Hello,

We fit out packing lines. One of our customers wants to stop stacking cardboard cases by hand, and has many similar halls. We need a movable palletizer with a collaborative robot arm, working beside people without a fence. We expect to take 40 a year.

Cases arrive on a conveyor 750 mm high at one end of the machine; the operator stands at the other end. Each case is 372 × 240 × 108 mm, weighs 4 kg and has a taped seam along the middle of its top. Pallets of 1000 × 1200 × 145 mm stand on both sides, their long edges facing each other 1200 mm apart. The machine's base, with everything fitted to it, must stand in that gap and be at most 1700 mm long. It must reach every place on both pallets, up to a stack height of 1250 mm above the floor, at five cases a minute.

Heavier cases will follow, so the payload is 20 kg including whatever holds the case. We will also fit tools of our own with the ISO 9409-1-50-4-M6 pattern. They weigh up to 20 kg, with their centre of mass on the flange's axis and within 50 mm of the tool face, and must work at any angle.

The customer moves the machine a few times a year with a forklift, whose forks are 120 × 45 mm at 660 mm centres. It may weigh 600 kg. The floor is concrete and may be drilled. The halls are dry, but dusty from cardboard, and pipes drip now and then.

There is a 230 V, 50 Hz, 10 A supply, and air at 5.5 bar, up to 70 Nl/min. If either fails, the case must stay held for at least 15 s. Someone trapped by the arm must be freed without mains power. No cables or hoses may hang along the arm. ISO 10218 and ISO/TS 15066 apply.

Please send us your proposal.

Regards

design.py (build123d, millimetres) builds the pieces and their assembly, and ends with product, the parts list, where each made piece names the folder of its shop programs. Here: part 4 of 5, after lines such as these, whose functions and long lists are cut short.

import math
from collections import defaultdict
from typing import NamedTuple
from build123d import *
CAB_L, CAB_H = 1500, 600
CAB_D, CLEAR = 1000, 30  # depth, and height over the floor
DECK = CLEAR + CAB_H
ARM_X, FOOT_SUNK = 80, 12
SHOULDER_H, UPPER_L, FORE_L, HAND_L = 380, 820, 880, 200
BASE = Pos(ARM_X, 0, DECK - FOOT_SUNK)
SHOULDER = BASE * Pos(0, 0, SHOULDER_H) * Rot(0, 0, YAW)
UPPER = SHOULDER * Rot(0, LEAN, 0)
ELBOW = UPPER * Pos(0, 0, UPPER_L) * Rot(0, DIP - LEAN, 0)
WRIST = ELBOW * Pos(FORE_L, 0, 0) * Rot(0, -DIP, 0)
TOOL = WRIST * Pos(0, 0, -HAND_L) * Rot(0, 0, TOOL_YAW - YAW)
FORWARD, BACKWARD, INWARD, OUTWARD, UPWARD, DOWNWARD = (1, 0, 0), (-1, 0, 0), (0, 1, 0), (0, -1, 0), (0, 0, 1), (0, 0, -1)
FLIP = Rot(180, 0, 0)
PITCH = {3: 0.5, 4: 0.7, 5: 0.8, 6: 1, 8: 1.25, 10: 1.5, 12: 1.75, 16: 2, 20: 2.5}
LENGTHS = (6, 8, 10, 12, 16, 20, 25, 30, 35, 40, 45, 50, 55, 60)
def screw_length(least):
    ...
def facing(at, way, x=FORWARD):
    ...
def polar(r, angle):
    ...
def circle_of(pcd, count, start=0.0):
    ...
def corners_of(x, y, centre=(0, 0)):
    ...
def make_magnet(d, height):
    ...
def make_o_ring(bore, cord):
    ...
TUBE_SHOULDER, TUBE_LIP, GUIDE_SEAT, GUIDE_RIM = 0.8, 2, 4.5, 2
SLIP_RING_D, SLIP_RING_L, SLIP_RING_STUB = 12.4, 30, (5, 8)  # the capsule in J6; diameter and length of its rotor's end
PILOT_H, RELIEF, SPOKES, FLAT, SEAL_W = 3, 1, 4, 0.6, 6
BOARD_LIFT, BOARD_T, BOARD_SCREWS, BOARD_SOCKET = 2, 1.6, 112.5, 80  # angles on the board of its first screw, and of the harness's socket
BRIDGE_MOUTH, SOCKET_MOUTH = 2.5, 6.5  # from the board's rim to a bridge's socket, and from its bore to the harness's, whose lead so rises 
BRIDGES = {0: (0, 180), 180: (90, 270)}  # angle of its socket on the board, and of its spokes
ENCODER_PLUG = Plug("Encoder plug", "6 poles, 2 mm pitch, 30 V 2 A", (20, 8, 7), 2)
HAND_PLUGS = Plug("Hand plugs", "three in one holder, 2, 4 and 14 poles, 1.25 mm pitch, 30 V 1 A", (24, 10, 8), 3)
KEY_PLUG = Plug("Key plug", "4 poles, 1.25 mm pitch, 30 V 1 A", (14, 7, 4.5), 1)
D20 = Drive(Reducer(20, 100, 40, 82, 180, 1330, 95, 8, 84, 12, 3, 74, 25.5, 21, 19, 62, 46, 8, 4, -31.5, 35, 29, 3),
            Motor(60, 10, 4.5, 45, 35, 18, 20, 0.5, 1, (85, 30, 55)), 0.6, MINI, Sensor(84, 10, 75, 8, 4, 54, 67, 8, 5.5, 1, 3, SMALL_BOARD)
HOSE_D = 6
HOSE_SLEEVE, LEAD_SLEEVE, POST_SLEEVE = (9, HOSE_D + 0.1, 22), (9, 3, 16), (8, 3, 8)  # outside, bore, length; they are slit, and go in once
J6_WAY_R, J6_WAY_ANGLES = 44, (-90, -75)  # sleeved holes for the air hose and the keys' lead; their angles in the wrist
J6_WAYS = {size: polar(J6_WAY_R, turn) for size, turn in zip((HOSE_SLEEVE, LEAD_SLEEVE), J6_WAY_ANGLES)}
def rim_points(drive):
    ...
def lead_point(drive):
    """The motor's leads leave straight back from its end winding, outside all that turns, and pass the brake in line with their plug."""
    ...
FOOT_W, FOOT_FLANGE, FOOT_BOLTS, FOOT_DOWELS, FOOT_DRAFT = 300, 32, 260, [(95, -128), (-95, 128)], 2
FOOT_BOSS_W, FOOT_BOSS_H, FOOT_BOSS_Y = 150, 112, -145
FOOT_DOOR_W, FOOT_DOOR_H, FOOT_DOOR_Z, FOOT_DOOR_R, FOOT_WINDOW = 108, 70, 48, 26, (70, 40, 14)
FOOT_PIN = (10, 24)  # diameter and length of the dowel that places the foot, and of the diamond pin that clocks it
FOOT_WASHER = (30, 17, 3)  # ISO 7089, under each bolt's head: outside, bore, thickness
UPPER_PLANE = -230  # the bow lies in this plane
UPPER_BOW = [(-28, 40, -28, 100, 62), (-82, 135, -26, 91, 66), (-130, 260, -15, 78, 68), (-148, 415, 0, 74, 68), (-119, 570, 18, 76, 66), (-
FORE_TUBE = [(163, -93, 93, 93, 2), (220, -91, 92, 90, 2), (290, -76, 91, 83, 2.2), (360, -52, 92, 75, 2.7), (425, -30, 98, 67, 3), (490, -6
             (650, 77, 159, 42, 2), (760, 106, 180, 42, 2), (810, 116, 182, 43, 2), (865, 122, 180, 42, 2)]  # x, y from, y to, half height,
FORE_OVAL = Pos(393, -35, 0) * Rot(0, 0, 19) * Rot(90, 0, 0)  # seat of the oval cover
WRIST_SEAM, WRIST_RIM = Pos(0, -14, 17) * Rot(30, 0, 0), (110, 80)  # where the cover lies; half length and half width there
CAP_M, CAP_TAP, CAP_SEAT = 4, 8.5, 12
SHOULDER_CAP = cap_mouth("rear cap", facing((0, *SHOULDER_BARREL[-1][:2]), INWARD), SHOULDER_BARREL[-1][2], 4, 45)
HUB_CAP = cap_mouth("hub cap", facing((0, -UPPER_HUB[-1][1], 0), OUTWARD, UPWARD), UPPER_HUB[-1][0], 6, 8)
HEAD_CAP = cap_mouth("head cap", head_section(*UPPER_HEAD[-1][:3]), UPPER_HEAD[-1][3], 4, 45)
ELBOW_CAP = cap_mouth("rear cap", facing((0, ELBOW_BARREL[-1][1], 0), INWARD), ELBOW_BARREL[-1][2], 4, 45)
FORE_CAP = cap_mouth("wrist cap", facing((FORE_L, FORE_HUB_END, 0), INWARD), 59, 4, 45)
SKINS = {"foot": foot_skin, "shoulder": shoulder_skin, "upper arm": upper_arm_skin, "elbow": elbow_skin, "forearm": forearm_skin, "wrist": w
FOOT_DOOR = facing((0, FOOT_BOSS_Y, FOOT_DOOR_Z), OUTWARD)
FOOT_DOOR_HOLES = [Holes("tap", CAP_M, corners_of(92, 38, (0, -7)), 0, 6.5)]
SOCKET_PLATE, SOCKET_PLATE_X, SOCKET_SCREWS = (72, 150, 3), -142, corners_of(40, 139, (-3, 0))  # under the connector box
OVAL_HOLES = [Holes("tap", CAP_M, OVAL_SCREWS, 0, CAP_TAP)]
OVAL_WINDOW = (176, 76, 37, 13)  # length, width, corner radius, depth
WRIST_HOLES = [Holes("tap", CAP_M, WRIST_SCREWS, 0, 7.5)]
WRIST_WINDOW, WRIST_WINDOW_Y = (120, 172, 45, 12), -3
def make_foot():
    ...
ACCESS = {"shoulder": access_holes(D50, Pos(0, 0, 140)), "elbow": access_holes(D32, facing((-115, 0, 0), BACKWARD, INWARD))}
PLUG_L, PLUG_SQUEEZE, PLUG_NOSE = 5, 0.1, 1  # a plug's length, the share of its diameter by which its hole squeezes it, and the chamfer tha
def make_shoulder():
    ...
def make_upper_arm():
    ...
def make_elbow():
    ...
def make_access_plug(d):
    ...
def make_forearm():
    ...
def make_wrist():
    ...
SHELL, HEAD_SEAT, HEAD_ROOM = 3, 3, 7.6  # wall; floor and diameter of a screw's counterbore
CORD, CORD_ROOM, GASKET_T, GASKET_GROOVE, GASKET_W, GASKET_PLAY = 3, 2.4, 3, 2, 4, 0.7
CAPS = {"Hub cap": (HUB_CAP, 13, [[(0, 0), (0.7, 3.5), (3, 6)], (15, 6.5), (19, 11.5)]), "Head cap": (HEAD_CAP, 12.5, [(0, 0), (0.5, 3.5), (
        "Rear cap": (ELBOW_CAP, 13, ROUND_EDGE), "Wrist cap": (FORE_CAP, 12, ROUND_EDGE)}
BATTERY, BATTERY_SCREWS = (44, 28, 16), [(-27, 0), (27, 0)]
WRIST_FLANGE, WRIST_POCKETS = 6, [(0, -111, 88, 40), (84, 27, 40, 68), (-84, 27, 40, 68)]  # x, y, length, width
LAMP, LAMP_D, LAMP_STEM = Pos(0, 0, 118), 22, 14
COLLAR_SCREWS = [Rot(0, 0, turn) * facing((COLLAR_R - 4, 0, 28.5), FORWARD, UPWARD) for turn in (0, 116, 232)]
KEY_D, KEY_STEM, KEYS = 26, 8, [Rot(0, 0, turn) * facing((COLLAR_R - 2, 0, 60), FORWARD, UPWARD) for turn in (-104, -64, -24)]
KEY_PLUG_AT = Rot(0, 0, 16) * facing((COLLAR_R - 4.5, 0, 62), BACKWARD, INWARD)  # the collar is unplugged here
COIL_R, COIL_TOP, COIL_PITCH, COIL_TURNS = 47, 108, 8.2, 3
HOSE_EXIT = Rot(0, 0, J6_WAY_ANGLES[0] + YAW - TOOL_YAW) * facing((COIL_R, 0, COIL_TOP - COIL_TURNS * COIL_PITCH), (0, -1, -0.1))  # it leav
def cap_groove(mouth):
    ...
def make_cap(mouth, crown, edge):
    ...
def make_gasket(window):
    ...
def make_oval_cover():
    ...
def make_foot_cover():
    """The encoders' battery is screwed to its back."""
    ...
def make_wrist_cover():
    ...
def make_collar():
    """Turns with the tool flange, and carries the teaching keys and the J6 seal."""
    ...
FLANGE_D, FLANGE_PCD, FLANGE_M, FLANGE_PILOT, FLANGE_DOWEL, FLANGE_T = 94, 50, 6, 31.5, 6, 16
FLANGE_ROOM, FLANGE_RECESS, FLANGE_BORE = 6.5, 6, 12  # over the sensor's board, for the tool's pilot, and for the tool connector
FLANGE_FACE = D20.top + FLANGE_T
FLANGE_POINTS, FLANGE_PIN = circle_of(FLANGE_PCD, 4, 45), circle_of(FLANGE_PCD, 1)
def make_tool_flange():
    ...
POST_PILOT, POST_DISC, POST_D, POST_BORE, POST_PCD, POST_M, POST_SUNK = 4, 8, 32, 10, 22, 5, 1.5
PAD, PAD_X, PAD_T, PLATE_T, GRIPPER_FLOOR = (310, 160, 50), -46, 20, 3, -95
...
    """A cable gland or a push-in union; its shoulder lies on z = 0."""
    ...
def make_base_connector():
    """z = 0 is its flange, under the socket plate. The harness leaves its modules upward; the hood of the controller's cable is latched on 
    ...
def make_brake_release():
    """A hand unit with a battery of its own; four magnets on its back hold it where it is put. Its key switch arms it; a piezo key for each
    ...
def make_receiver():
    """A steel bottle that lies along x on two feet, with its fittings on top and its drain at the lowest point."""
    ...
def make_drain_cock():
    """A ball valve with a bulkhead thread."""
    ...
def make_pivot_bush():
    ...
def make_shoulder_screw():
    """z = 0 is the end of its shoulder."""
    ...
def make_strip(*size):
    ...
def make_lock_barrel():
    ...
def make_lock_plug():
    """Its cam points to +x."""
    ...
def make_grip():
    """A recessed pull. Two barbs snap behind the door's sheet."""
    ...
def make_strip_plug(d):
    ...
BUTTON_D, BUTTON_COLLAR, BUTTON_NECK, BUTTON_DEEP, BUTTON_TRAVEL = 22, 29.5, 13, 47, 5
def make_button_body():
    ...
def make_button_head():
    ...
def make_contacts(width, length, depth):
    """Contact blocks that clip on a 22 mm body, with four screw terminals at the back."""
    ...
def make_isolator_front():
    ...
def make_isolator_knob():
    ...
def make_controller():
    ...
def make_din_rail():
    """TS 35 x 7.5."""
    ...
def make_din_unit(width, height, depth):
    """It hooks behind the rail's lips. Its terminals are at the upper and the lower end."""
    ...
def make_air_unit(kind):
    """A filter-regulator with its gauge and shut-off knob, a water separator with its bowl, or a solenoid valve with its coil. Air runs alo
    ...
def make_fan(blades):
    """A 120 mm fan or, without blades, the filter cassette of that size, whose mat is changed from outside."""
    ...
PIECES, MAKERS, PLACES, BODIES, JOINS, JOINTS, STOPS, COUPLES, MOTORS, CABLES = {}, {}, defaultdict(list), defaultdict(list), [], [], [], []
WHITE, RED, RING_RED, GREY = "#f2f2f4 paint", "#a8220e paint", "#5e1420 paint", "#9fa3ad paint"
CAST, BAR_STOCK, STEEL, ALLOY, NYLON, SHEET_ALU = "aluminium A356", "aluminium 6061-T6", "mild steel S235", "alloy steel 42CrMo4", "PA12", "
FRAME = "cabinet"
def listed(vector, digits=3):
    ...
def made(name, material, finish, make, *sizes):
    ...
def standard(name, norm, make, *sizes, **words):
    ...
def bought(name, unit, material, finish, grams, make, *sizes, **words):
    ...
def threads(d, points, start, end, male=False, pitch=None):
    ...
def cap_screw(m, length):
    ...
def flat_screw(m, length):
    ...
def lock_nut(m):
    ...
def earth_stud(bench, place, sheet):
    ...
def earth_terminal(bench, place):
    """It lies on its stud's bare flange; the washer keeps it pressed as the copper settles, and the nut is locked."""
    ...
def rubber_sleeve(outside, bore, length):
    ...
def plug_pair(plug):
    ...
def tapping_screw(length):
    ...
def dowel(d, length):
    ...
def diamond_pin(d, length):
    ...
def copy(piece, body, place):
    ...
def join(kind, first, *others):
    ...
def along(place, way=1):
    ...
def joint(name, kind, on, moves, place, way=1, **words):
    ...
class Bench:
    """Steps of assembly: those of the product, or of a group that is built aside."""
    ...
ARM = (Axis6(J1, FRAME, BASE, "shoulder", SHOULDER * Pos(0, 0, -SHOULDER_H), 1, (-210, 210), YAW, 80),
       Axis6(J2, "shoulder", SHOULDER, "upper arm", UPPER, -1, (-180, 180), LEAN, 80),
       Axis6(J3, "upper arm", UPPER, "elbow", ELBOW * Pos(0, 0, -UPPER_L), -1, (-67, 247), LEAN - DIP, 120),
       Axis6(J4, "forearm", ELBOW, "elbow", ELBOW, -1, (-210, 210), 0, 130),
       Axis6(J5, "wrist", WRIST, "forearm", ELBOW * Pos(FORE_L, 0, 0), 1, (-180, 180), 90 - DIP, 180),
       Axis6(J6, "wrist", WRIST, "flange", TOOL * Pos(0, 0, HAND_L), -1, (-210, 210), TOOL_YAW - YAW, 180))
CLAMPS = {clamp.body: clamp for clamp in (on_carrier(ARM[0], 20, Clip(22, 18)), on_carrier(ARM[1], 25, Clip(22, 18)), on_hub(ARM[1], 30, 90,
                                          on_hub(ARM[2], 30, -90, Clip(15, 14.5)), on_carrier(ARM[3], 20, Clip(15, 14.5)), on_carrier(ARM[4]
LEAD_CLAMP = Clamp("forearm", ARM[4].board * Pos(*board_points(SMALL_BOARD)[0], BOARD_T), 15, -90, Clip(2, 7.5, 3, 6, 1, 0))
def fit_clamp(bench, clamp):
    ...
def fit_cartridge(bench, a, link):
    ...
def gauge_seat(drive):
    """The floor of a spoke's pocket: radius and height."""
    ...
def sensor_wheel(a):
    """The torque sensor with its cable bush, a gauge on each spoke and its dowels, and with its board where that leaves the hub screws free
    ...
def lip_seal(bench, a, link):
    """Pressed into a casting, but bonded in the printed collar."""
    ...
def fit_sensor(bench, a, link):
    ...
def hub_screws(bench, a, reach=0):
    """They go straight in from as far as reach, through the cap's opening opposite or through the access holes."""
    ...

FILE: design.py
def plug_access(bench, body, frame, casting):
    """Each plug is pushed in until it is flush with the low side of its hole."""
    ((holes,), at), skin = ACCESS[body], SKINS[body]()
    free = round(holes.d / (1 - PLUG_SQUEEZE), 1)
    plug = bought(f"Access plug {holes.d:g}", f"silicone plug {free:g} x {PLUG_L}, 50 Shore A, for a {holes.d:g} mm hole", "silicone", "#f2f2f4 plastic", free ** 2 / 220, make_access_plug, free)
    for x, y in holes.points:
        point, normal = skin.find_intersection_points(Axis((at * Pos(x, y)).position, along(at, -1)))[0]
        depth = (at.position - point).dot(along(at)) + holes.d / 2 * math.tan(math.radians(normal.get_angle(along(at))))
        bench.put(plug, frame * at * Pos(x, y, -round(depth, 1)), 1, 20, body, press=casting)


def fit_cap(bench, name, frame, mouth, body):
    place, group = frame * mouth.place, Bench(f"{body} {mouth.name}", body)
    group.put(made(name, NYLON, WHITE, make_cap, *CAPS[name]), place)
    bore = round(cap_groove(mouth))
    group.put(standard(f"O-ring {bore}x{CORD}", f"ORING {bore}x{CORD}", make_o_ring, bore, CORD), place * Pos(0, 0, -4), -1, 15)
    bench.take(group, along(place), 30)
    bench.screws(cap_screw(CAP_M, 10), place, mouth.holes[0].points, HEAD_SEAT, body)


def fit_cover(bench, group, name, place, window, shift, holes, seat):
    """A flat cover: its gasket is stuck in the groove first."""
    cover = group.steps[0]["put"][0]
    group.put(made(name, "foam", "black rubber", make_gasket, window), place * Pos(0, shift, 0), -1, 30, glue=cover)
    bench.take(group, along(place), 110)
    bench.screws(cap_screw(CAP_M, max(n for n in LENGTHS if n <= seat + holes.depth - 1.5 * PITCH[CAP_M])), place, holes.points, seat, group.body)


def link(name, body, frame, make):
    bench = Bench(name.lower() + " with its fittings", body)
    return bench, bench.put(made(name, CAST, WHITE, make), frame)

def bulkhead(bench, name, unit, material, finish, grams, place, wall, d, piece, then=()):
    """A threaded fitting in a sheet, and its nut behind."""
    thread = lambda male, start, end: threads(d, [(0, 0)], start, end, male, 1.5)
    bench.put(bought(name, unit, material, finish, grams, *piece, threads=thread(True, 0, -14)), place, 1, 70)
    bench.put(bought(name + " nut", unit, "brass", "nickel", d / 3, make_nut, d, d + 4, 4, threads=thread(False, 0, 4)), place * Pos(0, 0, -wall - 4), -1, 80, then=then)


def air_union(bench, place, then=()):
    bulkhead(bench, "Air union", "push-in bulkhead union for 6 mm hose, 10 bar", "brass", "nickel", 24, place, SKIN, 14, (make_bulkhead, 14, 17, 16, 15, 4), then)


def build_arm(product):
    j1, j2, j3, j4, j5, j6 = ARM
    foot, casting = link("Foot", FRAME, BASE, make_foot)
    plate, at = Bench("socket plate"), BASE * Pos(SOCKET_PLATE_X, 0, 0)
    plate.put(made("Socket plate", SHEET_ALU, "aluminium", make_flat, "Socket plate"), at * Pos(0, 0, -SOCKET_PLATE[2]))
    under = at * Pos(HAN_X, 0, -SOCKET_PLATE[2])
    unit = "keyed modular connector, size 16 B, with hood, earthed frame and four modules: 3 poles 40 A, 8 poles 16 A at 400 V, 12 poles 10 A at 250 V, 42 poles 10 A at 150 V"
    plate.put(bought("Base connector", unit, "aluminium", "#8d9094 paint", 620, make_base_connector), under, -1, 20)
    plate.screws(cap_screw(CAP_M, 16), under * FLIP, HAN_SCREWS, 4)
    plate.screws(lock_nut(CAP_M), at * Pos(HAN_X, 0), HAN_SCREWS, 0, then=[(0, 0, 10)])
    air_union(plate, at * Pos(*BASE_AIR[0]) * Rot(0, 0, 30))
    foot.take(plate, DOWNWARD, 60)
    foot.screws(cap_screw(CAP_M, 10), at * FLIP, SOCKET_SCREWS, SOCKET_PLATE[2])
    fit_cartridge(foot, j1, casting)
    door, at = Bench("foot cover"), BASE * FOOT_DOOR
    door.put(made("Foot cover", NYLON, "#3c3e42 paint", make_foot_cover), at)
    door.put(bought("Encoder battery", "lithium battery pack 3.6 V 5 Ah with fuse", "ABS", "blue plastic", 42, make_battery), at * FLIP * Pos(0, 0, 6), 1, 20)
    door.screws(tapping_screw(9.5), at * FLIP, BATTERY_SCREWS, 8)
    fit_cover(foot, door, "Foot gasket", at, FOOT_WINDOW, 0, *FOOT_DOOR_HOLES, HEAD_SEAT)
    product.take(foot, UPWARD, 150)
    bolts, seat = corners_of(FOOT_BOLTS, FOOT_BOLTS), FOOT_FLANGE - 2
    product.screws(standard("Washer M16", "ISO7089 M16", make_ring, *FOOT_WASHER, finish="blackened steel"), BASE, bolts, seat)
    product.screws(cap_screw(16, 55), BASE, bolts, seat + FOOT_WASHER[2])

    shoulder, casting = link("Shoulder", "shoulder", SHOULDER, make_shoulder)
    fit_sensor(shoulder, j1, casting)
    product.take(shoulder, UPWARD, 60)
    hub_screws(product, j1, 280)
    plug_access(product, "shoulder", SHOULDER, casting)
    fit_cartridge(product, j2, casting)

    upper, casting = link("Upper arm", "upper arm", UPPER, make_upper_arm)
    fit_sensor(upper, j2, casting)
    fit_cartridge(upper, j3, casting)
    product.take(upper, along(j2.seat), 70)
    hub_screws(product, j2)
    fit_clamp(product, CLAMPS["upper arm"])

    elbow, bend = link("Elbow", "elbow", ELBOW, make_elbow)
    fit_sensor(elbow, j3, bend)
    fit_sensor(elbow, j4, bend)
    product.take(elbow, along(j3.seat), 60)
    hub_screws(product, j3)

    forearm, casting = link("Forearm", "forearm", ELBOW, make_forearm)
    fit_cartridge(forearm, j4, casting)
    fit_sensor(forearm, j5, casting)
    product.take(forearm, along(j4.seat, -1), 50)
    hub_screws(product, j4, 260)
    plug_access(product, "elbow", ELBOW, bend)
    fit_clamp(product, CLAMPS["elbow"])

    wrist, casting = link("Wrist", "wrist", WRIST, make_wrist)
    fit_cartridge(wrist, j5, casting)
    fit_cartridge(wrist, j6, casting)
    product.take(wrist, along(j5.seat, -1), 50)
    hub_screws(product, j5, 90)

    for name, frame, mouth, body in (("Rear cap", SHOULDER, SHOULDER_CAP, "shoulder"), ("Hub cap", UPPER, HUB_CAP, "upper arm"), ("Head cap", UPPER, HEAD_CAP, "upper arm"),
                                     ("Rear cap", ELBOW, ELBOW_CAP, "elbow"), ("Wrist cap", ELBOW, FORE_CAP, "forearm")):
        fit_cap(product, name, frame, mouth, body)
    cover = Bench("oval cover", "forearm")
    cover.put(made("Oval cover", NYLON, WHITE, make_oval_cover), ELBOW * FORE_OVAL)
    fit_cover(product, cover, "Oval gasket", ELBOW * FORE_OVAL, OVAL_WINDOW, 0, *OVAL_HOLES, HEAD_SEAT)
    cover = Bench("wrist cover", "wrist")
    dome = cover.put(made("Wrist cover", NYLON, WHITE, make_wrist_cover), WRIST * WRIST_SEAM)
    cover.put(bought("Status lamp", "LED signal lamp 22 mm, green, 24 V 0.3 W", "PC", "#7fe6c4 plastic", 6, make_lamp), WRIST * LAMP, 1, 30, glue=dome)
    fit_cover(product, cover, "Wrist gasket", WRIST * WRIST_SEAM, WRIST_WINDOW, WRIST_WINDOW_Y, *WRIST_HOLES, WRIST_FLANGE)

    product.take(sensor_wheel(j6), DOWNWARD, 30)
    hub_screws(product, j6, 30)
    flange = product.put(made("Tool flange", "steel C45", "nickel", make_tool_flange), j6.out, 1, 40, "flange")
    product.screws(cap_screw(D20.sensor.m, 20), j6.out, rim_points(D20), FLANGE_FACE - 5, "flange")
    product.put(bought("Tool socket", "tool connector with 8 spring pins of 1.4 stroke, 24 V 2 A", "PA6", "black plastic", 2, make_tool_contacts, FLANGE_BORE, FLANGE_T - FLANGE_ROOM - TOOL_CONTACTS), TOOL * Pos(0, 0, TOOL_CONTACTS), -1, 20, "flange", glue=flange)
    collar = Bench("collar", "flange")
    shell = collar.put(made("Collar", NYLON, WHITE, make_collar), TOOL)
    lip_seal(collar, j6, shell)
    collar.put(rubber_sleeve(*HOSE_SLEEVE), TOOL * HOSE_EXIT * Pos(0, 0, 19), 1, 30, glue=shell)
    for at in KEYS:
        collar.put(bought("Teaching key", "piezo key 26 mm, 24 V, no travel", "aluminium", "#4a4d55 paint", 5, make_key), TOOL * at, 1, 20, glue=shell)
    collar.put(plug_pair(KEY_PLUG), TOOL * KEY_PLUG_AT, 1, 30, then=[(0, 0, 80)], glue=shell)
    product.take(collar, DOWNWARD, 140)
    for at in COLLAR_SCREWS:
        product.screws(cap_screw(3, 10), TOOL * at, [(0, 0)], 0, "flange")


def sealed_screws(bench, m, length, frame, points, then=()):
    """Screws through a wall that holds the vacuum, each on a bonded seal."""
    seal = bought(f"Bonded seal M{m}", f"bonded seal M{m}, {m + 0.7:g} x {2 * m - 1} x {SCREW_SEAL_T}, nitrile", "steel", "zinc steel", m / 20, make_ring, 2 * m - 1, m + 0.7, SCREW_SEAL_T)
    bench.step([copy(seal, "flange", frame * Pos(x, y)) for x, y in points], along(frame), length + 5, then)
    bench.screws(cap_screw(m, length), frame, points, SCREW_SEAL_T, "flange", then)


def build_gripper(product):
    mount = Bench("gripper post", "flange")
    post = mount.put(made("Gripper post", BAR_STOCK, "aluminium", make_post), TOOL)
    mount.put(dowel(FLANGE_DOWEL, 14), TOOL * Pos(*FLANGE_PIN[0], -POST_DISC), 1, 20, press=post)
    mount.put(bought("Tool plug", "tool connector with 8 gold pads, 24 V 2 A", "PA6", "black plastic", 2, make_tool_contacts, POST_BORE, TOOL_PLUG_L), TOOL * Pos(0, 0, TOOL_CONTACTS) * FLIP, -1, 20, glue=post)
    for _, at in POST_WINDOWS:
        mount.put(rubber_sleeve(*POST_SLEEVE), TOOL * at * Pos(0, 0, -POST_SLEEVE[2] - 0.5), 1, 12, glue=post)
    product.take(mount, DOWNWARD, 20)
    product.screws(cap_screw(FLANGE_M, 16), TOOL * FLIP, FLANGE_POINTS, POST_DISC, "flange", [(0, 0, -100), (0, -300, 0)])

    head, floor, top = Bench("gripper", "flange"), TOOL * Pos(PAD_X, 0, GRIPPER_FLOOR), TOOL * Pos(0, 0, CHAMBER_TOP)
    roof = TOOL * Pos(0, 0, GRIPPER_FLOOR + POCKET_DEPTH) * FLIP
    chamber = head.put(made("Vacuum chamber", BAR_STOCK, "aluminium", make_chamber), floor)
    head.put(made("Chamber gasket", "foam", "black rubber", make_gasket, POCKET), floor * Pos(0, 0, GASKET_GROOVE - GASKET_T), -1, 10, glue=chamber)
    head.put(standard("O-ring 10x2", "ORING 10x2", make_o_ring, *PORT_RING), top * Pos(EJECTOR_X, 0, -PORT_RING_SEAT[1] / 2), 1, 10)
    unit = "multi-stage vacuum ejector, uses 53 Nl/min at 3.2 bar, draws 160 l/min, with non-return valve, normally open vacuum valve and blow-off valve, 24 V 2 W"
    head.put(bought("Ejector", unit, "aluminium", "black plastic", 180, make_ejector, threads=threads(4, EJECTOR_SCREWS, 0, 10)), top * Pos(EJECTOR_X, 0), 1, 20)
    sealed_screws(head, 4, 16, roof, [(EJECTOR_X + x, -y) for x, y in EJECTOR_SCREWS])
    for name, unit, grams, x, size in (("Vacuum switch", "vacuum switch M5, 24 V, -1 to 0 bar", 18, SWITCH_X, (16, 42)), ("Test plug", "test port M5 with its plug", 7, TEST_PORT_X, (9, 34))):
        head.put(bought(name, unit, "PA6", "black plastic", grams, make_port_fitting, *size, threads=threads(PORT_M, [(0, 0)], 0, -4, True)), top * Pos(x, 0), 1, 15)
    for x, y in GRIPPER_PLUGS:
        head.put(plug_pair(GRIPPER_PLUG), top * Pos(x, y), 1, 15, glue=chamber)
    sieve = bought("Vacuum filter", f"push-in vacuum filter {SIEVE_D} x {SIEVE_H}, 100 um stainless mesh in a rubber rim, washable", "rubber NBR", "black rubber", 2, make_vacuum_filter)
    head.put(sieve, roof * Pos(EJECTOR_X, 0, -SIEVE_SUNK), 1, 15, press=chamber)
    product.take(head, DOWNWARD, 50)
    sealed_screws(product, POST_M, 16, roof, circle_of(POST_PCD, 4, 45), [(0, 0, -20), (0, -300, 0)])
    for name, side in (("Gripper hood front", -1), ("Gripper hood rear", 1)):
        product.put(made(name, NYLON, WHITE, make_hood, side), TOOL * Pos(0, 0, GRIPPER_FLOOR), along(TOOL * facing((0, 0, 0), INWARD), side), 100, "flange")
    product.screws(tapping_screw(13), floor * FLIP, HOOD_SCREWS, -HOOD_SCREW_SEAT, "flange", [(0, 0, -20), (0, -300, 0)])

    pad, face = Bench("pad", "flange"), floor * FLIP * Pos(0, 0, PLATE_T)
    plate = pad.put(made("Suction plate", SHEET_ALU, "black paint", make_suction_plate), floor * FLIP)
    valve = bought("Cell valve", "vacuum ball check valve M5, shuts on an open cell", "aluminium", "aluminium", 1.5, make_cell_valve, threads=threads(PORT_M, [(0, 0)], 0, -PLATE_T - 1, True))
    pad.step([copy(valve, "flange", face * Pos(x, y)) for x, y in CELL_VALVES], along(face), 10)
    pad.put(made("Foam pad", "foam", "black rubber", make_foam_pad), face, 1, 20, glue=plate)
    product.take(pad, DOWNWARD, 20)
    sealed_screws(product, 4, 12, face, PLATE_SCREWS, [(0, 0, -20)])
    product.put(bought("Case", "cardboard case, filled", "card", "#9a7748 paint", 4000, make_case, prop=True), floor * Pos(0, 0, -PLATE_T - PAD_T), -1, 20, "flange")


# ---- Cabinet
PANEL_AT = facing((ARM_X, -PEDESTAL[1] / 2, PANEL_Z), OUTWARD)
PANEL_FACE, CONTROLLER_AT = PANEL_AT * Pos(0, 0, PANEL_T), Pos(0, CONTROLLER_Y, FLOOR_TOP)


def floor_earth(name):
    x, y, turn = EARTHS[name]
    return Pos(x, y, FLOOR_TOP) * Rot(0, 0, turn)


def door_earth(side):
    """On the door's inside; x points to its pivots."""
    return facing((side * DOOR_EARTH[0], SHEET - CAB_D / 2, OPENING_Z + DOOR_EARTH[1]), INWARD, (side, 0, 0))


def door_rail(up, width):
    """The middle of a strip of this width that lies above or below the door stop, on its front; z points into the cabinet."""
    return facing((0, BAR[1] - INNER_D / 2, OPENING_Z + up * (STOP_H + width) / 2), INWARD)


def door_jamb(side, width):
    """The middle of a strip of this width along a jamb's rear edge; z points to the door."""
    return facing((side * JAMB_X, BAR[1] - (INNER_D + width) / 2, OPENING_Z + (BAR_GAPS[1] - BAR_GAPS[-1]) / 2), (-side, 0, 0), INWARD)


def weld_shell():
    """Arc welds throughout; the skin is stitched to the frame from inside, and seam-welded to the floor plate."""
    bench = Bench("welded shell")
    plate = lambda name, place, way=1, on=bench, **joins: on.put(made(name, STEEL, RED, make_flat, name), place, way, 80, **joins)
    member = lambda name, place, *to: bench.put(made(name, STEEL, RED, make_member, name), place, UPWARD, 120, weld=to)
    floor, rail_z = plate("Floor plate", Pos(0, 0, CLEAR)), FRAME_TOP - TUBE[1] / 2
    for name in EARTHS:
        earth_stud(bench, floor_earth(name), floor)
    pedestal = member("Pedestal", Pos(ARM_X, 0, FLOOR_TOP + MEMBERS["Pedestal"].length / 2) * Rot(0, 0, 180), floor)
    beams = [member("Floor beam", facing((0, side * BEAM_Y, FLOOR_TOP + BEAM[1] / 2), FORWARD, INWARD), floor, pedestal) for side in (1, -1)]
    for side in (1, -1):
        at = facing((side * FORK_X, (INNER_D - FORK_L) / 2, FLOOR_TOP + FORK[1] / 2), INWARD)
        plate("Fork cap", at * Pos(0, 0, -FORK_L / 2 - SKIN), -1, weld=member("Fork channel", at, floor, *beams))
    arm_plate = plate("Arm plate", BASE * Pos(0, 0, -ARM_PLATE_T), weld=pedestal)
    posts = {side: [member("Corner post", Pos(x, side * RAIL_Y, FLOOR_TOP + MEMBERS["Corner post"].length / 2) * Rot(0, 0, 90 + 90 * side), floor) for x in (-POST_X, POST_X)] for side in (1, -1)}
    rails = {side: member("Long rail", facing((0, side * RAIL_Y, rail_z), FORWARD, INWARD), *posts[side]) for side in (1, -1)}
    for side, rail in rails.items():
        plate("Seam bar", Pos(0, side * (RAIL_Y - (TUBE[0] + SEAM_BAR[1]) / 2), DECK - FOOT_SUNK), weld=[rail, arm_plate])
    for x in CROSS_X:
        member("Cross rail", facing((x, 0, rail_z), INWARD), *rails.values())

    face = Bench("door frame")
    front = plate("Front panel", facing((0, -INNER_D / 2, 0), OUTWARD), on=face)
    bars = [plate("Door bar", Pos(0, (BAR[1] - INNER_D) / 2, OPENING_Z + up * (DOOR_H / 2 + gap) - BAR[2] * (up < 0)), INWARD, face, weld=front) for up, gap in BAR_GAPS.items()]
    ledges = [plate("Door rail", door_rail(up, DOOR_RAIL[1]), on=face, weld=bar) for up, bar in zip(BAR_GAPS, bars)]
    stop = plate("Door stop", door_rail(0, 0), on=face, weld=ledges)
    jambs = [plate("Door jamb", door_jamb(side, BAR[1]) * Pos(0, 0, -SKIN), INWARD, face, weld=[front, *bars]) for side in (1, -1)]
    bench.take(face, OUTWARD, 60)
    join("weld", front, floor, rails[-1], *posts[-1])
    rear = plate("Rear panel", REAR * Pos(0, 0, -SKIN), weld=[floor, rails[1], *posts[1]])
    for name, place, buttons in (("Left end panel", LEFT_END, True), ("Right end panel", RIGHT_END, False)):
        bench.put(made(name, STEEL, RED, make_end_panel, buttons), place, -1, 100, weld=[floor, front, rear])
    bench.put(made("Release pocket", STEEL, RED, make_release_pocket), POCKET_AT, -1, 250, then=[(0, 0, CAB_H)], weld="Left end panel-1")

    foot = bought("Levelling foot", f"hollow levelling foot with steel base 60, M20 x 44, for an M{ANCHOR_M} floor anchor, 1500 kg", "steel", "zinc steel", 260, make_levelling_foot, threads=threads(FOOT_M, [(0, 0)], 16, 60, True))
    for x, y in FEET:
        leg = Bench(f"foot at {x:g} {y:g}")
        leg.put(foot, Pos(x, y, 0))
        leg.put(standard("Lock nut M20", "ISO4035 M20", make_nut, FOOT_M, 30, 10), Pos(x, y, CLEAR - 10), 1, 50)
        bench.take(leg, DOWNWARD, 45)
    return bench, front, (stop, ledges, jambs), arm_plate


def fit_button(product, name, unit, colour):
    at, thread = LEFT_END * SLOPE * Pos(0, BUTTONS[name]), lambda male, *span: threads(BUTTON_D, [(0, 0)], *span, male, 1.5)
    out = [(250, 0, 0), (0, 0, 250)]
    body, head = product.unit([(bought(name + " body", unit, "PA6", "yellow plastic", 14, make_button_body, threads=thread(True, 0, -BUTTON_NECK)), FRAME),
                               (bought(name + " head", unit, "PA6", colour, 14, make_button_head), name.lower())], at, 1, 20)
    product.put(bought(name + " nut", unit, "PA6", "grey plastic", 4, make_nut, BUTTON_D, 26, 6, threads=thread(False, 0, 6)), at * Pos(0, 0, -SHEET - 6), -1, 100, then=out)
    product.put(bought(name + " contacts", unit, "PA6", "grey plastic", 28, make_contacts, 20, 38, BUTTON_DEEP), at, -1, 100, then=out)
    joint(name.lower(), "slide", FRAME, name.lower(), at, -1, range=[0, BUTTON_TRAVEL], holds_by=[head, body])

def fit_electrics(product):
    at, port = REAR * Pos(*SEPARATOR_AT), {name: REAR * Pos(*where) for name, (where, _) in REAR_PORTS.items()}
    product.put(bought("Water separator", "air filter and water separator with automatic drain, 6 mm, 10 bar", "aluminium", "#3a6ea8 plastic", 180, make_air_unit, "separator"), at, 1, 20)
    product.screws(cap_screw(4, 12), at, SEPARATOR_SCREWS, 3, then=[(0, 60, 0)])
    product.screws(lock_nut(4), at * FLIP, [(x, -y) for x, y in SEPARATOR_SCREWS], SKIN, then=[(100, -100, 0), (0, 0, CAB_H)])
    bulkhead(product, "Drain cock", "bulkhead ball valve for 6 mm hose, 15 bar", "brass", "nickel", 45, port["drain"], SKIN, 14, (make_drain_cock,), [(0, 0, CAB_H)])
    at = Pos(*RECEIVER_AT, FLOOR_TOP)
    unit = "air receiver 10 l, 11 bar, with drain port, inlet check valve, safety valve with vent, and a 24 V pressure switch before the check valve"
    product.put(bought("Air receiver", unit, "steel", "#3a6ea8 paint", 5600, make_receiver), at, 1, 100, then=[(-400, 0, 0), (0, -CAB_D, 0)])
    product.screws(cap_screw(6, 12), at, RECEIVER_SCREWS, 3, then=[(0, 0, CAB_H)])
    product.put(bought("Controller", "six-axis robot controller with servo amplifiers, brake supply, field I/O and two-channel safety unit, 230 V 1500 W", "steel", "#c9cbc8 paint", 10500, make_controller), CONTROLLER_AT, 1, 100, then=[(270, 0, 0), (0, -450, 0)])
    product.screws(cap_screw(6, 12), CONTROLLER_AT, CONTROLLER_SCREWS, 3)
    panel, at = Bench("mounting plate"), PANEL_FACE * Pos(*DIN_AT)
    panel.put(made("Mounting plate", SHEET_ALU, "aluminium", make_flat, "Mounting plate"), PANEL_AT)
    rail = panel.put(bought("DIN rail", f"top-hat rail TS 35 x 7.5, {DIN_RAIL} long", "steel", "zinc steel", 85, make_din_rail), at, 1, 20)
    panel.screws(cap_screw(4, 6), at, DIN_SCREWS, 1)
    units = {"Circuit breaker": ("circuit breaker, 2 poles, 230 V 10 A, for DIN rail", 220), "Power supply": ("power supply 230 V to 24 V 60 W, for DIN rail", 330),
             "Terminal block": ("block of 10 screw terminals, 24 V 10 A, for DIN rail", 90), "Earth block": ("earth terminal block, 4 mm2, clamped to the DIN rail", 25)}
    for name, (x, *size) in DIN_UNITS.items():
        panel.put(bought(name, units[name][0], "PA6", "light grey plastic", units[name][1], make_din_unit, *size), at * Pos(x, 0), 1, 20, snap=rail)
    for name, unit, grams, where, kind in (("Filter regulator", "filter-regulator with shut-off and gauge, 6 mm, 10 bar, set to 3.5 bar", 260, REGULATOR_AT, "regulator"),
                                           ("Vacuum valve", "3/2 solenoid valve, latching, 6 mm, 24 V 3 W", 190, VALVE_AT, "valve")):
        panel.put(bought(name, unit, "aluminium", "#3a6ea8 plastic", grams, make_air_unit, kind), PANEL_FACE * Pos(*where), 1, 20)
        panel.screws(cap_screw(4, 8), PANEL_FACE * Pos(*where), AIR_SCREWS, 3)
    product.take(panel, OUTWARD, 130, [(0, 0, -60), (220, 0, 0), (0, -400, 0)])
    product.screws(cap_screw(6, 12), PANEL_FACE, PANEL_SCREWS)
    for name in EARTHS:
        earth_terminal(product, floor_earth(name))
    unit = "hand-held brake release with key switch, sunk keys for each axis and for hold-to-run, 24 V battery and 5 m lead"
    bulkhead(product, "Release gland", "cable gland M16 for a 7 mm cable", "PA6", "black plastic", 8, POCKET_AT * Pos(*RELEASE_GLAND, SHEET), SHEET, 16, (make_bulkhead, 16, 20, 20, 15, 7.2), [(0, 0, CAB_H)])
    release = Bench("brake release")
    box = release.put(bought("Brake release", unit, "ABS", "yellow plastic", 690, make_brake_release), BRAKE_BOX_AT)
    for where in BRAKE_MAGNETS:
        magnet = standard("Brake release magnet", "MAGNET {}x{}".format(*BRAKE_MAGNET), make_magnet, *BRAKE_MAGNET)
        release.put(magnet, BRAKE_BOX_AT * Pos(*where) * FLIP, 1, 10, glue=box, magnet="Release pocket-1")
    product.take(release, UPWARD, 20, [(-CAB_D / 4, 0, 0)])

    for where, inside in ((FAN_AT, FAN_T), (FILTER_AT, 0)):
        at = REAR * Pos(*where)
        product.put(bought("Air filter", f"filter cassette {FAN_S} mm with a G3 mat", "PA6", "black plastic", 60, make_fan, 0), at, 1, 20)
        if inside:
            product.put(bought("Fan", "axial fan 120 mm, 24 V 4 W", "PA6", "black plastic", 150, make_fan, 7), at * Pos(0, 0, -SKIN) * FLIP, 1, CAB_D + 50)
        product.screws(cap_screw(4, screw_length(FILTER_T + SKIN + inside + 6)), at, FAN_SCREWS, FILTER_T)
        product.screws(lock_nut(4), at * FLIP, FAN_SCREWS, SKIN + inside, then=[(0, -CAB_D, 0)])
    bulkhead(product, "Mains inlet", "round power inlet M20, 230 V 16 A, with earth", "PA6", "blue plastic", 30, port["mains"], SKIN, 20, (make_bulkhead, 20, 24, 22, 15, 0))
    air_union(product, port["air"], [(0, 0, CAB_H)])
    for key, (name, unit, d, _) in REAR_SOCKETS.items():
        bulkhead(product, name, unit, "brass", "nickel", 2.5 * d, port[key], SKIN, d, (make_bulkhead, d, d + 3, d - 2, 15, 0), [(REAR_PORTS[key][0][0] - 50, 0, 0), (0, 0, CAB_H)])
    fit_button(product, "Emergency stop", "emergency stop, 22 mm mushroom, twist release, 2 NC, 24 V", "red plastic")
    fit_button(product, "Reset button", "mushroom push button 22 mm, momentary, 1 NO, 24 V", "#f0a018 plastic")


def fit_isolator(product):
    """It goes into the control strip while the deck beside it is still open."""
    out = [(250, 0, 0), (0, 0, 250)]
    unit, thread = "lockable mains isolator, 2 poles, 230 V 20 A", lambda male, *span: threads(BUTTON_D, [(0, 0)], *span, male, 1.5)
    front, knob = product.unit([(bought("Isolator front", unit, "PA6", "yellow plastic", 30, make_isolator_front, threads=thread(True, 0, -BUTTON_NECK)), FRAME),
                                (bought("Isolator knob", unit, "PA6", "red plastic", 20, make_isolator_knob), "isolator")], ISOLATOR, 1, 20)
    product.put(bought("Isolator nut", unit, "PA6", "grey plastic", 4, make_nut, BUTTON_D, 26, 6, threads=thread(False, 0, 6)), ISOLATOR * Pos(0, 0, -DECK_T - 6), -1, 100, then=out)
    product.put(bought("Isolator contacts", unit, "PA6", "grey plastic", 90, make_contacts, 44, 48, BUTTON_DEEP), ISOLATOR, -1, 100, then=out)
    joint("isolator", "hinge", FRAME, "isolator", ISOLATOR, range=[0, 90], holds_by=[knob, front])


def hang_door(product, side, front, buffer):
    name, y, unit = ("Right door" if side > 0 else "Left door"), -CAB_D / 2, f"quarter-turn lock, 16 mm barrel, grip {LOCK_L}"
    body, locks = name.lower(), {}
    bench = Bench(body, body)
    pan = bench.put(made(name, STEEL, RED, make_door, side), facing((side * (DOOR_W + DOOR_GAP) / 2, y, OPENING_Z), INWARD, (-1, 0, 0)))
    earth_stud(bench, door_earth(side), pan)
    earth_terminal(bench, door_earth(side))
    bench.put(bought("Door grip", "recessed pull 38 x 85, snap-in", "ABS", "black plastic", 14, make_grip), facing((side * LOCK_X, y, OPENING_Z + GRIP_Z), OUTWARD), 1, 25, snap=pan)
    pivots = {up: facing((side * PIVOT_X, y + PIVOT_BACK, OPENING_Z + up * DOOR_H / 2), (0, 0, up)) for up in (1, -1)}
    for up, pivot in pivots.items():
        bench.put(bought("Pivot bush", "flanged sintered bush 8 x 12 x 8, flange 16 x 2", "sintered bronze", "brass", 4.5, make_pivot_bush), pivot, 1, 10, press=pan)
        at, lock = facing((side * LOCK_X, y, OPENING_Z + up * LOCK_Z), OUTWARD, (0, 0, up)), f"{body} {'upper' if up > 0 else 'lower'} lock"
        barrel = bench.put(bought("Lock barrel", unit, "zinc", "chrome", 20, make_lock_barrel, threads=threads(LOCK_D, [(0, 0)], 0, -LOCK_L, True, 1)), at, 1, 35)
        bench.put(bought("Lock nut", unit, "steel", "zinc steel", 2, make_nut, LOCK_D, 19, 2.5, threads=threads(LOCK_D, [(0, 0)], 0, 2.5, False, 1)), at * Pos(0, 0, -SHEET - 2.5), -1, 35)
        locks[lock] = (at, -side * up, barrel)
    product.take(bench, OUTWARD, 60)
    screw = bought("Pivot screw", "shoulder screw 8 x 10, M6, ISO 7379, 12.9", "steel", "blackened steel", 11, make_shoulder_screw, threads=threads(6, [(0, 0)], 0, -11, True))
    for up, pivot in pivots.items():
        product.put(screw, pivot * Pos(0, 0, BAR_GAPS[up]) * FLIP, 1, 30, then=[(0, 80, 0), (-side * 100, 0, 0), (0, 0, CAB_H)])
    joint(body, "hinge", FRAME, body, pivots[1], side, range=[0, 110], after={lock: 90 for lock in locks}, holds_by="hand")
    STOPS.extend([{"joint": body, "at": 0, "between": [pan, buffer]}, {"joint": body, "at": 110, "between": [pan, front]}])
    for lock, (at, way, barrel) in locks.items():
        plug = product.put(bought("Lock plug", unit, "zinc", "chrome", 28, make_lock_plug), at, -1, 35, lock, [(0, 0, OPENING_Z - at.position.Z), (0, 60, 0), (0, 0, CAB_H)])
        joint(lock, "hinge", body, lock, at, way, range=[0, 90], holds_by=[plug, barrel])


def build_cabinet(product):
    shell, front, (stop, ledges, jambs), arm_plate = weld_shell()
    product.take(shell, UPWARD, 50)
    fit_electrics(product)
    foam = lambda name, size: bought(name, f"self-adhesive closed-cell foam strip {min(size[:2])} x {size[2]}", "foam", "black rubber", math.prod(size) / 7500, make_strip, *size)
    buffer = product.put(foam("Door buffer", BUFFER), door_rail(0, 0) * FLIP, 1, 40, glue=stop)
    for way, ledge, jamb in zip((1, -1), ledges, jambs):
        product.put(foam("Door rail seal", RAIL_SEAL), door_rail(way, RAIL_SEAL[1]) * FLIP, 1, 40, glue=ledge)
        product.put(foam("Door jamb seal", JAMB_SEAL), door_jamb(way, JAMB_SEAL[0]), 1, 20, then=[(0, -60, 0)], glue=jamb)
    for side in (1, -1):
        hang_door(product, side, front, buffer)
    lid, at = Bench("hatch lid"), LEFT_END * HATCH * Pos(0, 0, BRAKE_MAGNET[1])
    plate = lid.put(made("Hatch lid", SHEET_ALU, RED, make_flat, "Hatch lid"), at)
    lid.put(made("Hatch gasket", "foam", "black rubber", make_gasket, HATCH_WINDOW), LEFT_END * HATCH, -1, 20, glue=plate)
    for where in HATCH_MAGNETS:
        lid.put("Brake release magnet", at * Pos(*where) * FLIP, 1, 10, glue=plate, magnet="Left end panel-1")
    lid.put("Door grip", at * Pos(0, 0, SHEET), 1, 25, snap=plate)
    product.take(lid, BACKWARD, 40)
    (first, opposite), (d, length) = FOOT_DOWELS, FOOT_PIN
    product.put(dowel(d, length), BASE * Pos(*first, -length / 2), 1, 20, press=arm_plate)
    product.put(diamond_pin(d, length), BASE * facing((*opposite, length / 2), DOWNWARD, (*opposite, 0)), -1, 20, press=arm_plate)
    product.put(made("Datum block", STEEL, "blackened steel", make_datum_block), BASE * Pos(*DATUM_AT), 1, 20)
    product.screws(cap_screw(6, 25), BASE, [DATUM_AT], DATUM[2] - 7)
    product.put(made("Foot seal", "foam", "black rubber", make_flat, "Foot seal"), BASE, 1, 30, glue=arm_plate)
    half, clear = (INNER_D - DECK_GAP) / 2, FOOT_W / 2 + DECK_GAP
    seams = {"Control strip": [(DECK_EDGE, -half, half)], "Left deck": [(-DECK_GAP / 2, clear, half), (-DECK_GAP / 2, -half, -clear)], "Right deck": []}  # x, y from, y to
    for name, finish in (("Control strip", RED), ("Left deck", GREY), ("Right deck", GREY)):
        plate = product.put(made(name, SHEET_ALU, finish, make_flat, name), Pos(0, 0, FRAME_TOP), 1, 40)
        product.screws(flat_screw(4, 8), Pos(0, 0, DECK), FLATS[name].holes[0].points)
        if name == "Control strip":
            fit_isolator(product)
        for x, y0, y1 in seams[name]:
            tape = bought(f"Seam tape {y1 - y0:g}", f"self-adhesive closed-cell foam tape {DECK_T} x {SEAM_TAPE}", "foam", "black rubber", (y1 - y0) / 600, make_strip, SEAM_TAPE, y1 - y0, DECK_T)
            product.put(tape, Pos(x + SEAM_TAPE / 2, (y0 + y1) / 2, FRAME_TOP), FORWARD, 10, glue=plate)
    for y, d in STRIP_PLUGS:
        product.put(bought(f"Blanking plug {d}", f"rubber blanking grommet for a {d - 5} mm hole", "rubber EPDM", "black rubber", d / 7, make_strip_plug, d), Pos(STRIP_X + 10, y, DECK), 1, 15, snap="Control strip-1")


# ---- Cables and hoses
class Corner(NamedTuple):
    body: str
    at: Vector
    radius: float = 0  # given where the cable bends with a bundle


def corners(*legs):
    """legs: (body, frame, points in that frame...)."""
    return [Corner(body, (frame * Pos(*point)).position) for body, frame, *points in legs for point in points]


def directions(route):
    ways = [(q.at - p.at).normalized() for p, q in zip(route, route[1:])]
    return zip(route, ways[:1] + ways, ways + ways[-1:])


def beside(route, offset, radius=0):
    """The route of a cable that keeps its place in a bundle, whose middle bends with this radius."""
    lane = []
    for corner, before, after in directions(route):
        mitre, inward = before + after, after - before * before.dot(after)
        less = offset.dot(inward) / max(inward.length, 1e-6)
        lane.append(Corner(corner.body, corner.at + offset - before * (offset.dot(mitre) / before.dot(mitre)), radius and radius - less))
        offset = offset - mitre * (2 * offset.dot(mitre) / mitre.dot(mitre))
    return lane


def cable(d, finish, route, bend=3.5):
    """Each corner of the route is rounded, with bend diameters as its radius if it has none of its own."""
    through = []
    for (body, point, radius), before, after in directions(route):
        reach = (radius or bend * d) * math.tan(math.radians(before.get_angle(after)) / 2)
        ends = [(point - before * reach, before), (point + after * reach, after)] if reach > 0.4 * d else [(point, (before + after).normalized())]
        through += [[body, listed(p), listed(way)] for p, way in ends]
    CABLES.append({"d": d, "finish": finish, "through": through})


def pair(d, route, aside):
    """Both leads of a part, side by side."""
    for side, colour in ((1, "red"), (-1, "black")):
        cable(d, f"{colour} rubber", beside(route, Vector(aside) * side * 0.6 * d))


def into_plug(a, name, plug, end, *before):
    """The last corners of a cable, in the frame of its plug; end: 1 or -1 along it. A corner without z lies level with the plug."""
    level = 0.6 * plug.size[2]
    return corners((a.housing, a.bay(name), *[(*point, level)[:3] for point in (*before, (end * plug.size[0] / 2, 0))]))


def into_board(a, rise):
    """The last corners of a sensor board's lead, which comes along the axis from rise above it."""
    mouth, level = a.axle.drive.sensor.board.bore / 2 + SOCKET_MOUTH, BOARD_T + 1.2
    down = mouth - 3.1 * BRANCH_D if rise > 0 else BRANCH_D + 1
    return corners((a.output, a.board * Rot(0, 0, BOARD_SOCKET), (down, 0, rise), (down, 0, level), (mouth, 0, level)))


def wire_cartridge(a):
    """The leads of motor, brake and encoder to their plugs, and of the gauges to the board."""
    d, rear, board = a.axle.drive, a.axle.drive.rear, a.axle.drive.sensor.board
    inside = lambda *points: corners((a.housing, a.seat, *points))
    cable(rear.lead, "black rubber", inside((*lead_point(d), d.stack_end - d.motor.coil)) + into_plug(a, "motor", rear.plug, 1, (lead_point(d)[0], 0)), 3)
    for size, name, plug, end, z, aside in ((1.5, "motor", rear.plug, 1, d.back - 8, d.side * (rear.lead / 2 + 1.2)), (2, "encoder", ENCODER_PLUG, -1, d.brake_end - 3, 0)):
        reach = math.sqrt((rear.brake_d / 2 + 3.5 * size) ** 2 - (rear.plug_r - abs(aside)) ** 2)
        last = corners((a.housing, a.bay(name), *[(end * x, aside, 0.6 * plug.size[2]) for x in (reach, plug.size[0] / 2)]))
        out = (a.seat.inverse() * Pos(last[0].at)).position
        rim = Vector(out.X, out.Y).normalized() * rear.brake_d / 2
        cable(size, "black rubber", inside((rim.X, rim.Y, z), (out.X, out.Y, z)) + last, 3)

    (r, floor), mouth = gauge_seat(d), board.od / 2 - BRIDGE_MOUTH
    way = r + 1.3 if d.sunk else d.sensor.hub / 2 + 0.5  # the leads go round the hub at this radius, under a bead of silicone
    for tier, (socket, spokes) in enumerate(BRIDGES.items()):
        level, end = d.top - RELIEF + BOARD_LIFT + BOARD_T + 1 + tier, socket + d.board_turn
        for spoke in spokes:
            turn = (end - spoke + 180) % 360 - 180
            steps = math.ceil(abs(turn) / 22.5)
            arc = [(*polar(way, spoke + turn * k / steps), level) for k in range(1, steps + 1)]
            cable(0.8, "red rubber", corners((a.output, a.out, (*polar(r + 1.3, spoke), floor + 0.6), (*polar(r + 1.3, spoke), level), *arc, (*polar(mouth, end), level))), 3)


def coil(drop, less=0):
    """Corners of the coil in the collar, eight a turn."""
    reach = COIL_R / math.cos(math.pi / 8)
    point = lambda k: (*polar(reach, J6_WAY_ANGLES[0] - 45 * (k + 0.5)), COIL_TOP - HAND_L - drop - COIL_PITCH * (k + 0.5) / 8)
    return corners(*[("wrist" if k < 4 * COIL_TURNS else "flange", WRIST, point(k)) for k in range(1, 8 * COIL_TURNS - less)])


# Robot cables with thin ETFE cores, made for 360 degrees of twist a metre either way.
# A motor's has three phases, earth and the brake's pair: 1.5 mm2 for J2, 1 for J1 and J3, 0.34 in the wrist
MOTOR_CABLES, TRUNK_D, BRANCH_D = {"J1": 8.5, "J2": 10, "J3": 8.5, "J4": 5.5, "J5": 5.5, "J6": 5.5}, 6.5, 2.2
BUNDLE = {"air": HOSE_D, "trunk": TRUNK_D, **{name: MOTOR_CABLES[name] for name in ("J6", "J5", "J4", "J3", "J2")}}  # in their order round it; the last ones leave first
ACROSS, BUNDLE_TURN, FORK_AT = {7: 23, 6: 19.1, 5: 15.8, 4: 14.3}, 40, 12  # its diameter by the number of its cables; how it lies in the foot; from a clamp to the trunk's fork
BUNDLE_BEND = {7: 38, 6: 32, 5: 27, 4: 25}  # radius of its middle, which leaves each cable three diameters
HAN_LEADS = {"trunk": (-9, 0, 70), "J6": (9, 1, 70), "J5": (0, 1, 80), "J4": (-9, 1, 50), "J3": (8, 2, 45), "J1": (-8, 2, 65), "J2": (9, 3, 50)}  # x, the base connector's module, and the height of its bend


def bundle_places(count):
    """The first so many cables lie side by side round the bundle's outside."""
    sizes = dict(list(BUNDLE.items())[:count])
    shares = [math.asin(d / (ACROSS[count] - d)) for d in sizes.values()]
    turns = [BUNDLE_TURN + 360 * (sum(shares[:k]) + shares[k] / 2 - sum(shares[:2])) / sum(shares) for k in range(count)]
    return {name: Vector(0, *polar((ACROSS[count] - d) / 2, turn)) for (name, d), turn in zip(sizes.items(), turns)}


def lay_harness():
    """Each cable's route from the foot as far as each clamp. From one clamp to the next, service loops give each joint's twist the length that it needs."""
    foot, shoulder, upper, elbow, forearm, wrist = CLAMPS.values()
    middle = [(x, (y0 + y1) / 2, 0) for x, y0, y1, *_ in FORE_TUBE[6:9]]
    spans = [(7, foot.line(-75, 0)),
             (7, foot.line(85), (FRAME, BASE, (95, 58, 14), (0, 0, 13), (0, 0, 80)),
              ("shoulder", SHOULDER, (0, 0, -143), (0, 0, -88), (0, 85, -88), (-70, 70, -25), (-65, 57, 66)), shoulder.line(49, 0)),
             (6, shoulder.line(-57), ("shoulder", SHOULDER, (50, 123, -52), (0, 123, 0), (0, -5, 0)),
              ("upper arm", UPPER, (0, -180, 0), (0, -238, 0), (5, -245, -75)), upper.line(78, 0)),
             (5, upper.line(-45), ("upper arm", UPPER, (-62, -245, 105), *[(x, UPPER_PLANE, z) for x, z, *_ in UPPER_BOW[2:6]], (-22, -240, 738), (0, -284, 765), (0, -284, UPPER_L), (0, -245, UPPER_L)),
              ("elbow", ELBOW, (0, -80, 0)), elbow.line(48, 0)),
             (5, elbow.line(-40), ("elbow", ELBOW, (-35, 30, -70), (-60, 0, 0), (114, 0, 0)),
              ("forearm", ELBOW, (269, 0, 0), (375, 0, 0), (375, 55, 20)), forearm.line(48, 0)),
             (4, forearm.line(-41), ("forearm", ELBOW, (410, 5, 40), (490, 53, 8), *middle, (800, 157, 0), (FORE_L, 159, 0), (FORE_L, 119, 0)),
              ("wrist", WRIST, (0, -15, 0), (0, -84, 0), (55, -86, 0)), wrist.line(41, 0))]
    route, lanes, laid, end = corners(*[leg for _, *legs in spans for leg in legs]), defaultdict(list), {}, 0
    for body, (count, *legs) in zip(CLAMPS, spans):
        end += len(corners(*legs))
        for name, offset in bundle_places(count).items():
            # The bundle keeps its shape as far as the bend after a clamp, where a motor's cable leaves it
            lanes[name] = lanes[name] + beside(route, offset, BUNDLE_BEND[count])[len(lanes[name]):end]
            laid[name, body] = lanes[name]
            lanes[name] = lanes[name] + beside(route, offset, BUNDLE_BEND[max(count - 1, 4)])[end:end + 1]
    return laid

def wire_arm():
    j1, j2, j3, j4, j5, j6 = ARM
    han, laid = SOCKET_PLATE_X + HAN_X, lay_harness()
    foot, shoulder, upper, elbow, forearm, wrist = [lambda *points, leg=leg: corners((*leg, *points)) for leg in zip(CLAMPS, (BASE, SHOULDER, UPPER, ELBOW, ELBOW, WRIST))]
    start = lambda name: foot(*[(han + HAN_LEADS[name][0], HAN_MODULES[HAN_LEADS[name][1]], z) for z in (HAN_TOP, HAN_LEADS[name][2])])
    bow = lambda aside: upper(*[(x - aside, UPPER_PLANE - 15, z) for x, z, *_ in UPPER_BOW[2:6]])

    def past(name, body, reach):
        """A cable as far as a link's clamp, and straight on."""
        *route, before, last = laid[name, body]
        return [*route, before, Corner(body, last.at + (last.at - before.at).normalized() * reach)]

    def fork(body, side, route):
        """A lead leaves the trunk in a moulded fork right before or after a link's clamp. It stays in that link, so that no joint pulls on it."""
        cable(BRANCH_D, "black rubber", past("trunk", body, side * FORK_AT)[-1:] + route, 3)

    ways = {j1.name: ([], (-65, 0)),
            j2.name: (past("J2", "shoulder", 78), (-62, 0)),
            j3.name: (past("J3", "upper arm", 66) + upper((-62, -272, 105)) + bow(32) + upper((-54, -250, 715)), (-56, 0)),
            j4.name: (past("J4", "forearm", 57), (-45, 0)),
            j5.name: (past("J5", "wrist", 51), (-42, 0)),
            j6.name: (past("J6", "wrist", 62), (-48, 0))}
    for a in ARM:
        route, *last = ways[a.name]
        cable(MOTOR_CABLES[a.name], "orange rubber", start(a.name) + route + into_plug(a, "motor", a.axle.drive.rear.plug, -1, *last), 3)
        wire_cartridge(a)
    cable(TRUNK_D, "grey rubber", start("trunk") + past("trunk", "wrist", 40) + wrist((-35, -66, -20), (20, -62, -28)) + into_plug(j6, "hand", HAND_PLUGS, -1, (-40, 0)), 3)

    encoder = lambda a, *before: into_plug(a, "encoder", ENCODER_PLUG, 1, *before)
    fork(FRAME, -1, foot((-10, -28, 38)) + encoder(j1, (22, 0, 18), (22, 0)))
    fork("shoulder", -1, shoulder((72, 35, 25), (65, 25, -105)) + into_board(j1, 17))
    fork("shoulder", 1, shoulder((25, 38, -15)) + encoder(j2, (22, 0, 22), (22, 0)))
    fork("upper arm", -1, upper((45, -215, 5), (10, -215, 35)) + into_board(j2, 17))
    fork("upper arm", 1, upper((70, -272, 85), (-56, -282, 112)) + bow(22) + upper((-38, -252, 722), (-20, -272, 758)) + encoder(j3, (20, 0)))
    fork("elbow", -1, elbow((25, -55, -30)) + into_board(j3, 17))
    fork("elbow", 1, elbow((50, -30, -50)) + into_board(j4, 22))
    fork("forearm", 1, forearm((283, -20, 25)) + encoder(j4, (20, 0, 21), (20, 0)))
    fork("forearm", -1, forearm((330, 40, 55), (400, 62, 25), *[(x, (y0 + y1) / 2, -22) for x, y0, y1, *_ in FORE_TUBE[5:9]], (800, 152, -25))
         + corners(LEAD_CLAMP.line(-25, 12)) + into_board(j5, LEAD_CLAMP.length + BOARD_T + LEAD_CLAMP.clip.height))
    fork("wrist", 1, encoder(j5, (20, 0, 22), (20, 0)))
    fork("wrist", 1, wrist((-30, -30, 40), (-45, 5, 0)) + encoder(j6, (22, 0, 20), (22, 0)))

    hose_way, lead_way = J6_WAYS.values()
    air = (SOCKET_PLATE_X + BASE_AIR[0][0], BASE_AIR[0][1])
    inlet = EJECTOR_X + EJECTOR_INLET[0]
    cable(HOSE_D, "clear", foot((*air, 16), (*air, 46)) + past("air", "wrist", 30)
          + wrist((-30, -50, -16), (*hose_way, -28), (*hose_way, COIL_TOP - HAND_L - 3)) + coil(0)
          + corners(("flange", TOOL * HOSE_EXIT, (0, 0, 0), (0, 0, 58)), ("flange", TOOL, (-70, -30, 5), (inlet, 0, -30), (inlet, 0, CHAMBER_TOP + EJECTOR[2] + 6))))

    socket = lambda x: corners(("wrist", j6.bay("hand"), *[(x, 0, HAND_PLUGS.size[2] - 1.5 + z) for z in (9, 0)]))
    pair(1.2, wrist((0, 0, LAMP.position.Z - 16), (0, 0, 80), (46, 0, 40), (46, 4, -36)) + socket(-6), INWARD)
    cable(2.5, "black rubber", corners(("wrist", j6.seat, (0, 0, D20.end - GUIDE_RIM), (0, 0, D20.end - 15.5))) + socket(9), 3)
    rotor = lambda x: corners(("flange", j6.board * Rot(0, 0, BOARD_SOCKET), (x, 0, D20.end + SLIP_RING_L + 1 + SLIP_RING_STUB[1] - D20.top + RELIEF - BOARD_LIFT)))
    cable(BRANCH_D, "black rubber", rotor(1.2) + into_board(j6, -60), 3)
    cable(2.5, "black rubber", rotor(-1.2) + corners(("flange", TOOL, (0, 0, FLANGE_T - FLANGE_ROOM))), 3)
    for way, (x, y), end in zip((1, -1), GRIPPER_PLUGS, ((SWITCH_X, -8, POST_LEADS), (EJECTOR_X + EJECTOR[0] / 2, 8, POST_LEADS))):
        plug = lambda *xs: [(x + way * k * GRIPPER_PLUG.size[0], y, CHAMBER_TOP + 2.5) for k in xs]
        cable(2.5, "black rubber", corners(("flange", TOOL, (0, -1.5 * way, TOOL_CONTACTS - TOOL_PLUG_L), (0, -1.5 * way, POST_LEADS), (0, -24 * way, POST_LEADS), *plug(-1.2, -0.5))), 3)
        last = [(end[0], -18, POST_LEADS)] if way > 0 else [(end[0] + 10, end[1], POST_LEADS)]
        cable(2.5, "black rubber", corners(("flange", TOOL, *plug(0.5, 1.2), *last, end)), 3)
    stems = [[tuple((key * Pos(0, side * KEY_STEM / 2, -5.7)).position) for side in (1, -1)] for key in KEYS]
    plug = lambda *xs: corners(("flange", TOOL * KEY_PLUG_AT, *[(x * KEY_PLUG.size[0], 0, 2.5) for x in xs]))
    cable(2, "black rubber", socket(-10)[::-1] + wrist((*lead_way, -36), (*lead_way, COIL_TOP - HAND_L - COIL_PITCH / 2), (*polar(56, -105), COIL_TOP - HAND_L - 5))
          + coil(COIL_PITCH / 2, 3) + plug(1, 0.5))
    cable(2, "black rubber", plug(-0.5, -1) + corners(("flange", TOOL, stems[-1][1])))
    for (_, last), (first, _) in zip(stems, stems[1:]):
        cable(2, "black rubber", corners(("flange", TOOL, last, first)))
    y = FOOT_BOSS_Y + 6 + BATTERY[2]
    pair(1.6, corners((FRAME, BASE, (0, y, FOOT_DOOR_Z), (0, y + 25, FOOT_DOOR_Z), (-85, -66, 36), (han, -48, 24), *[(han, HAN_MODULES[0] - 5.5, z) for z in (20, HAN_TOP)])), UPWARD)
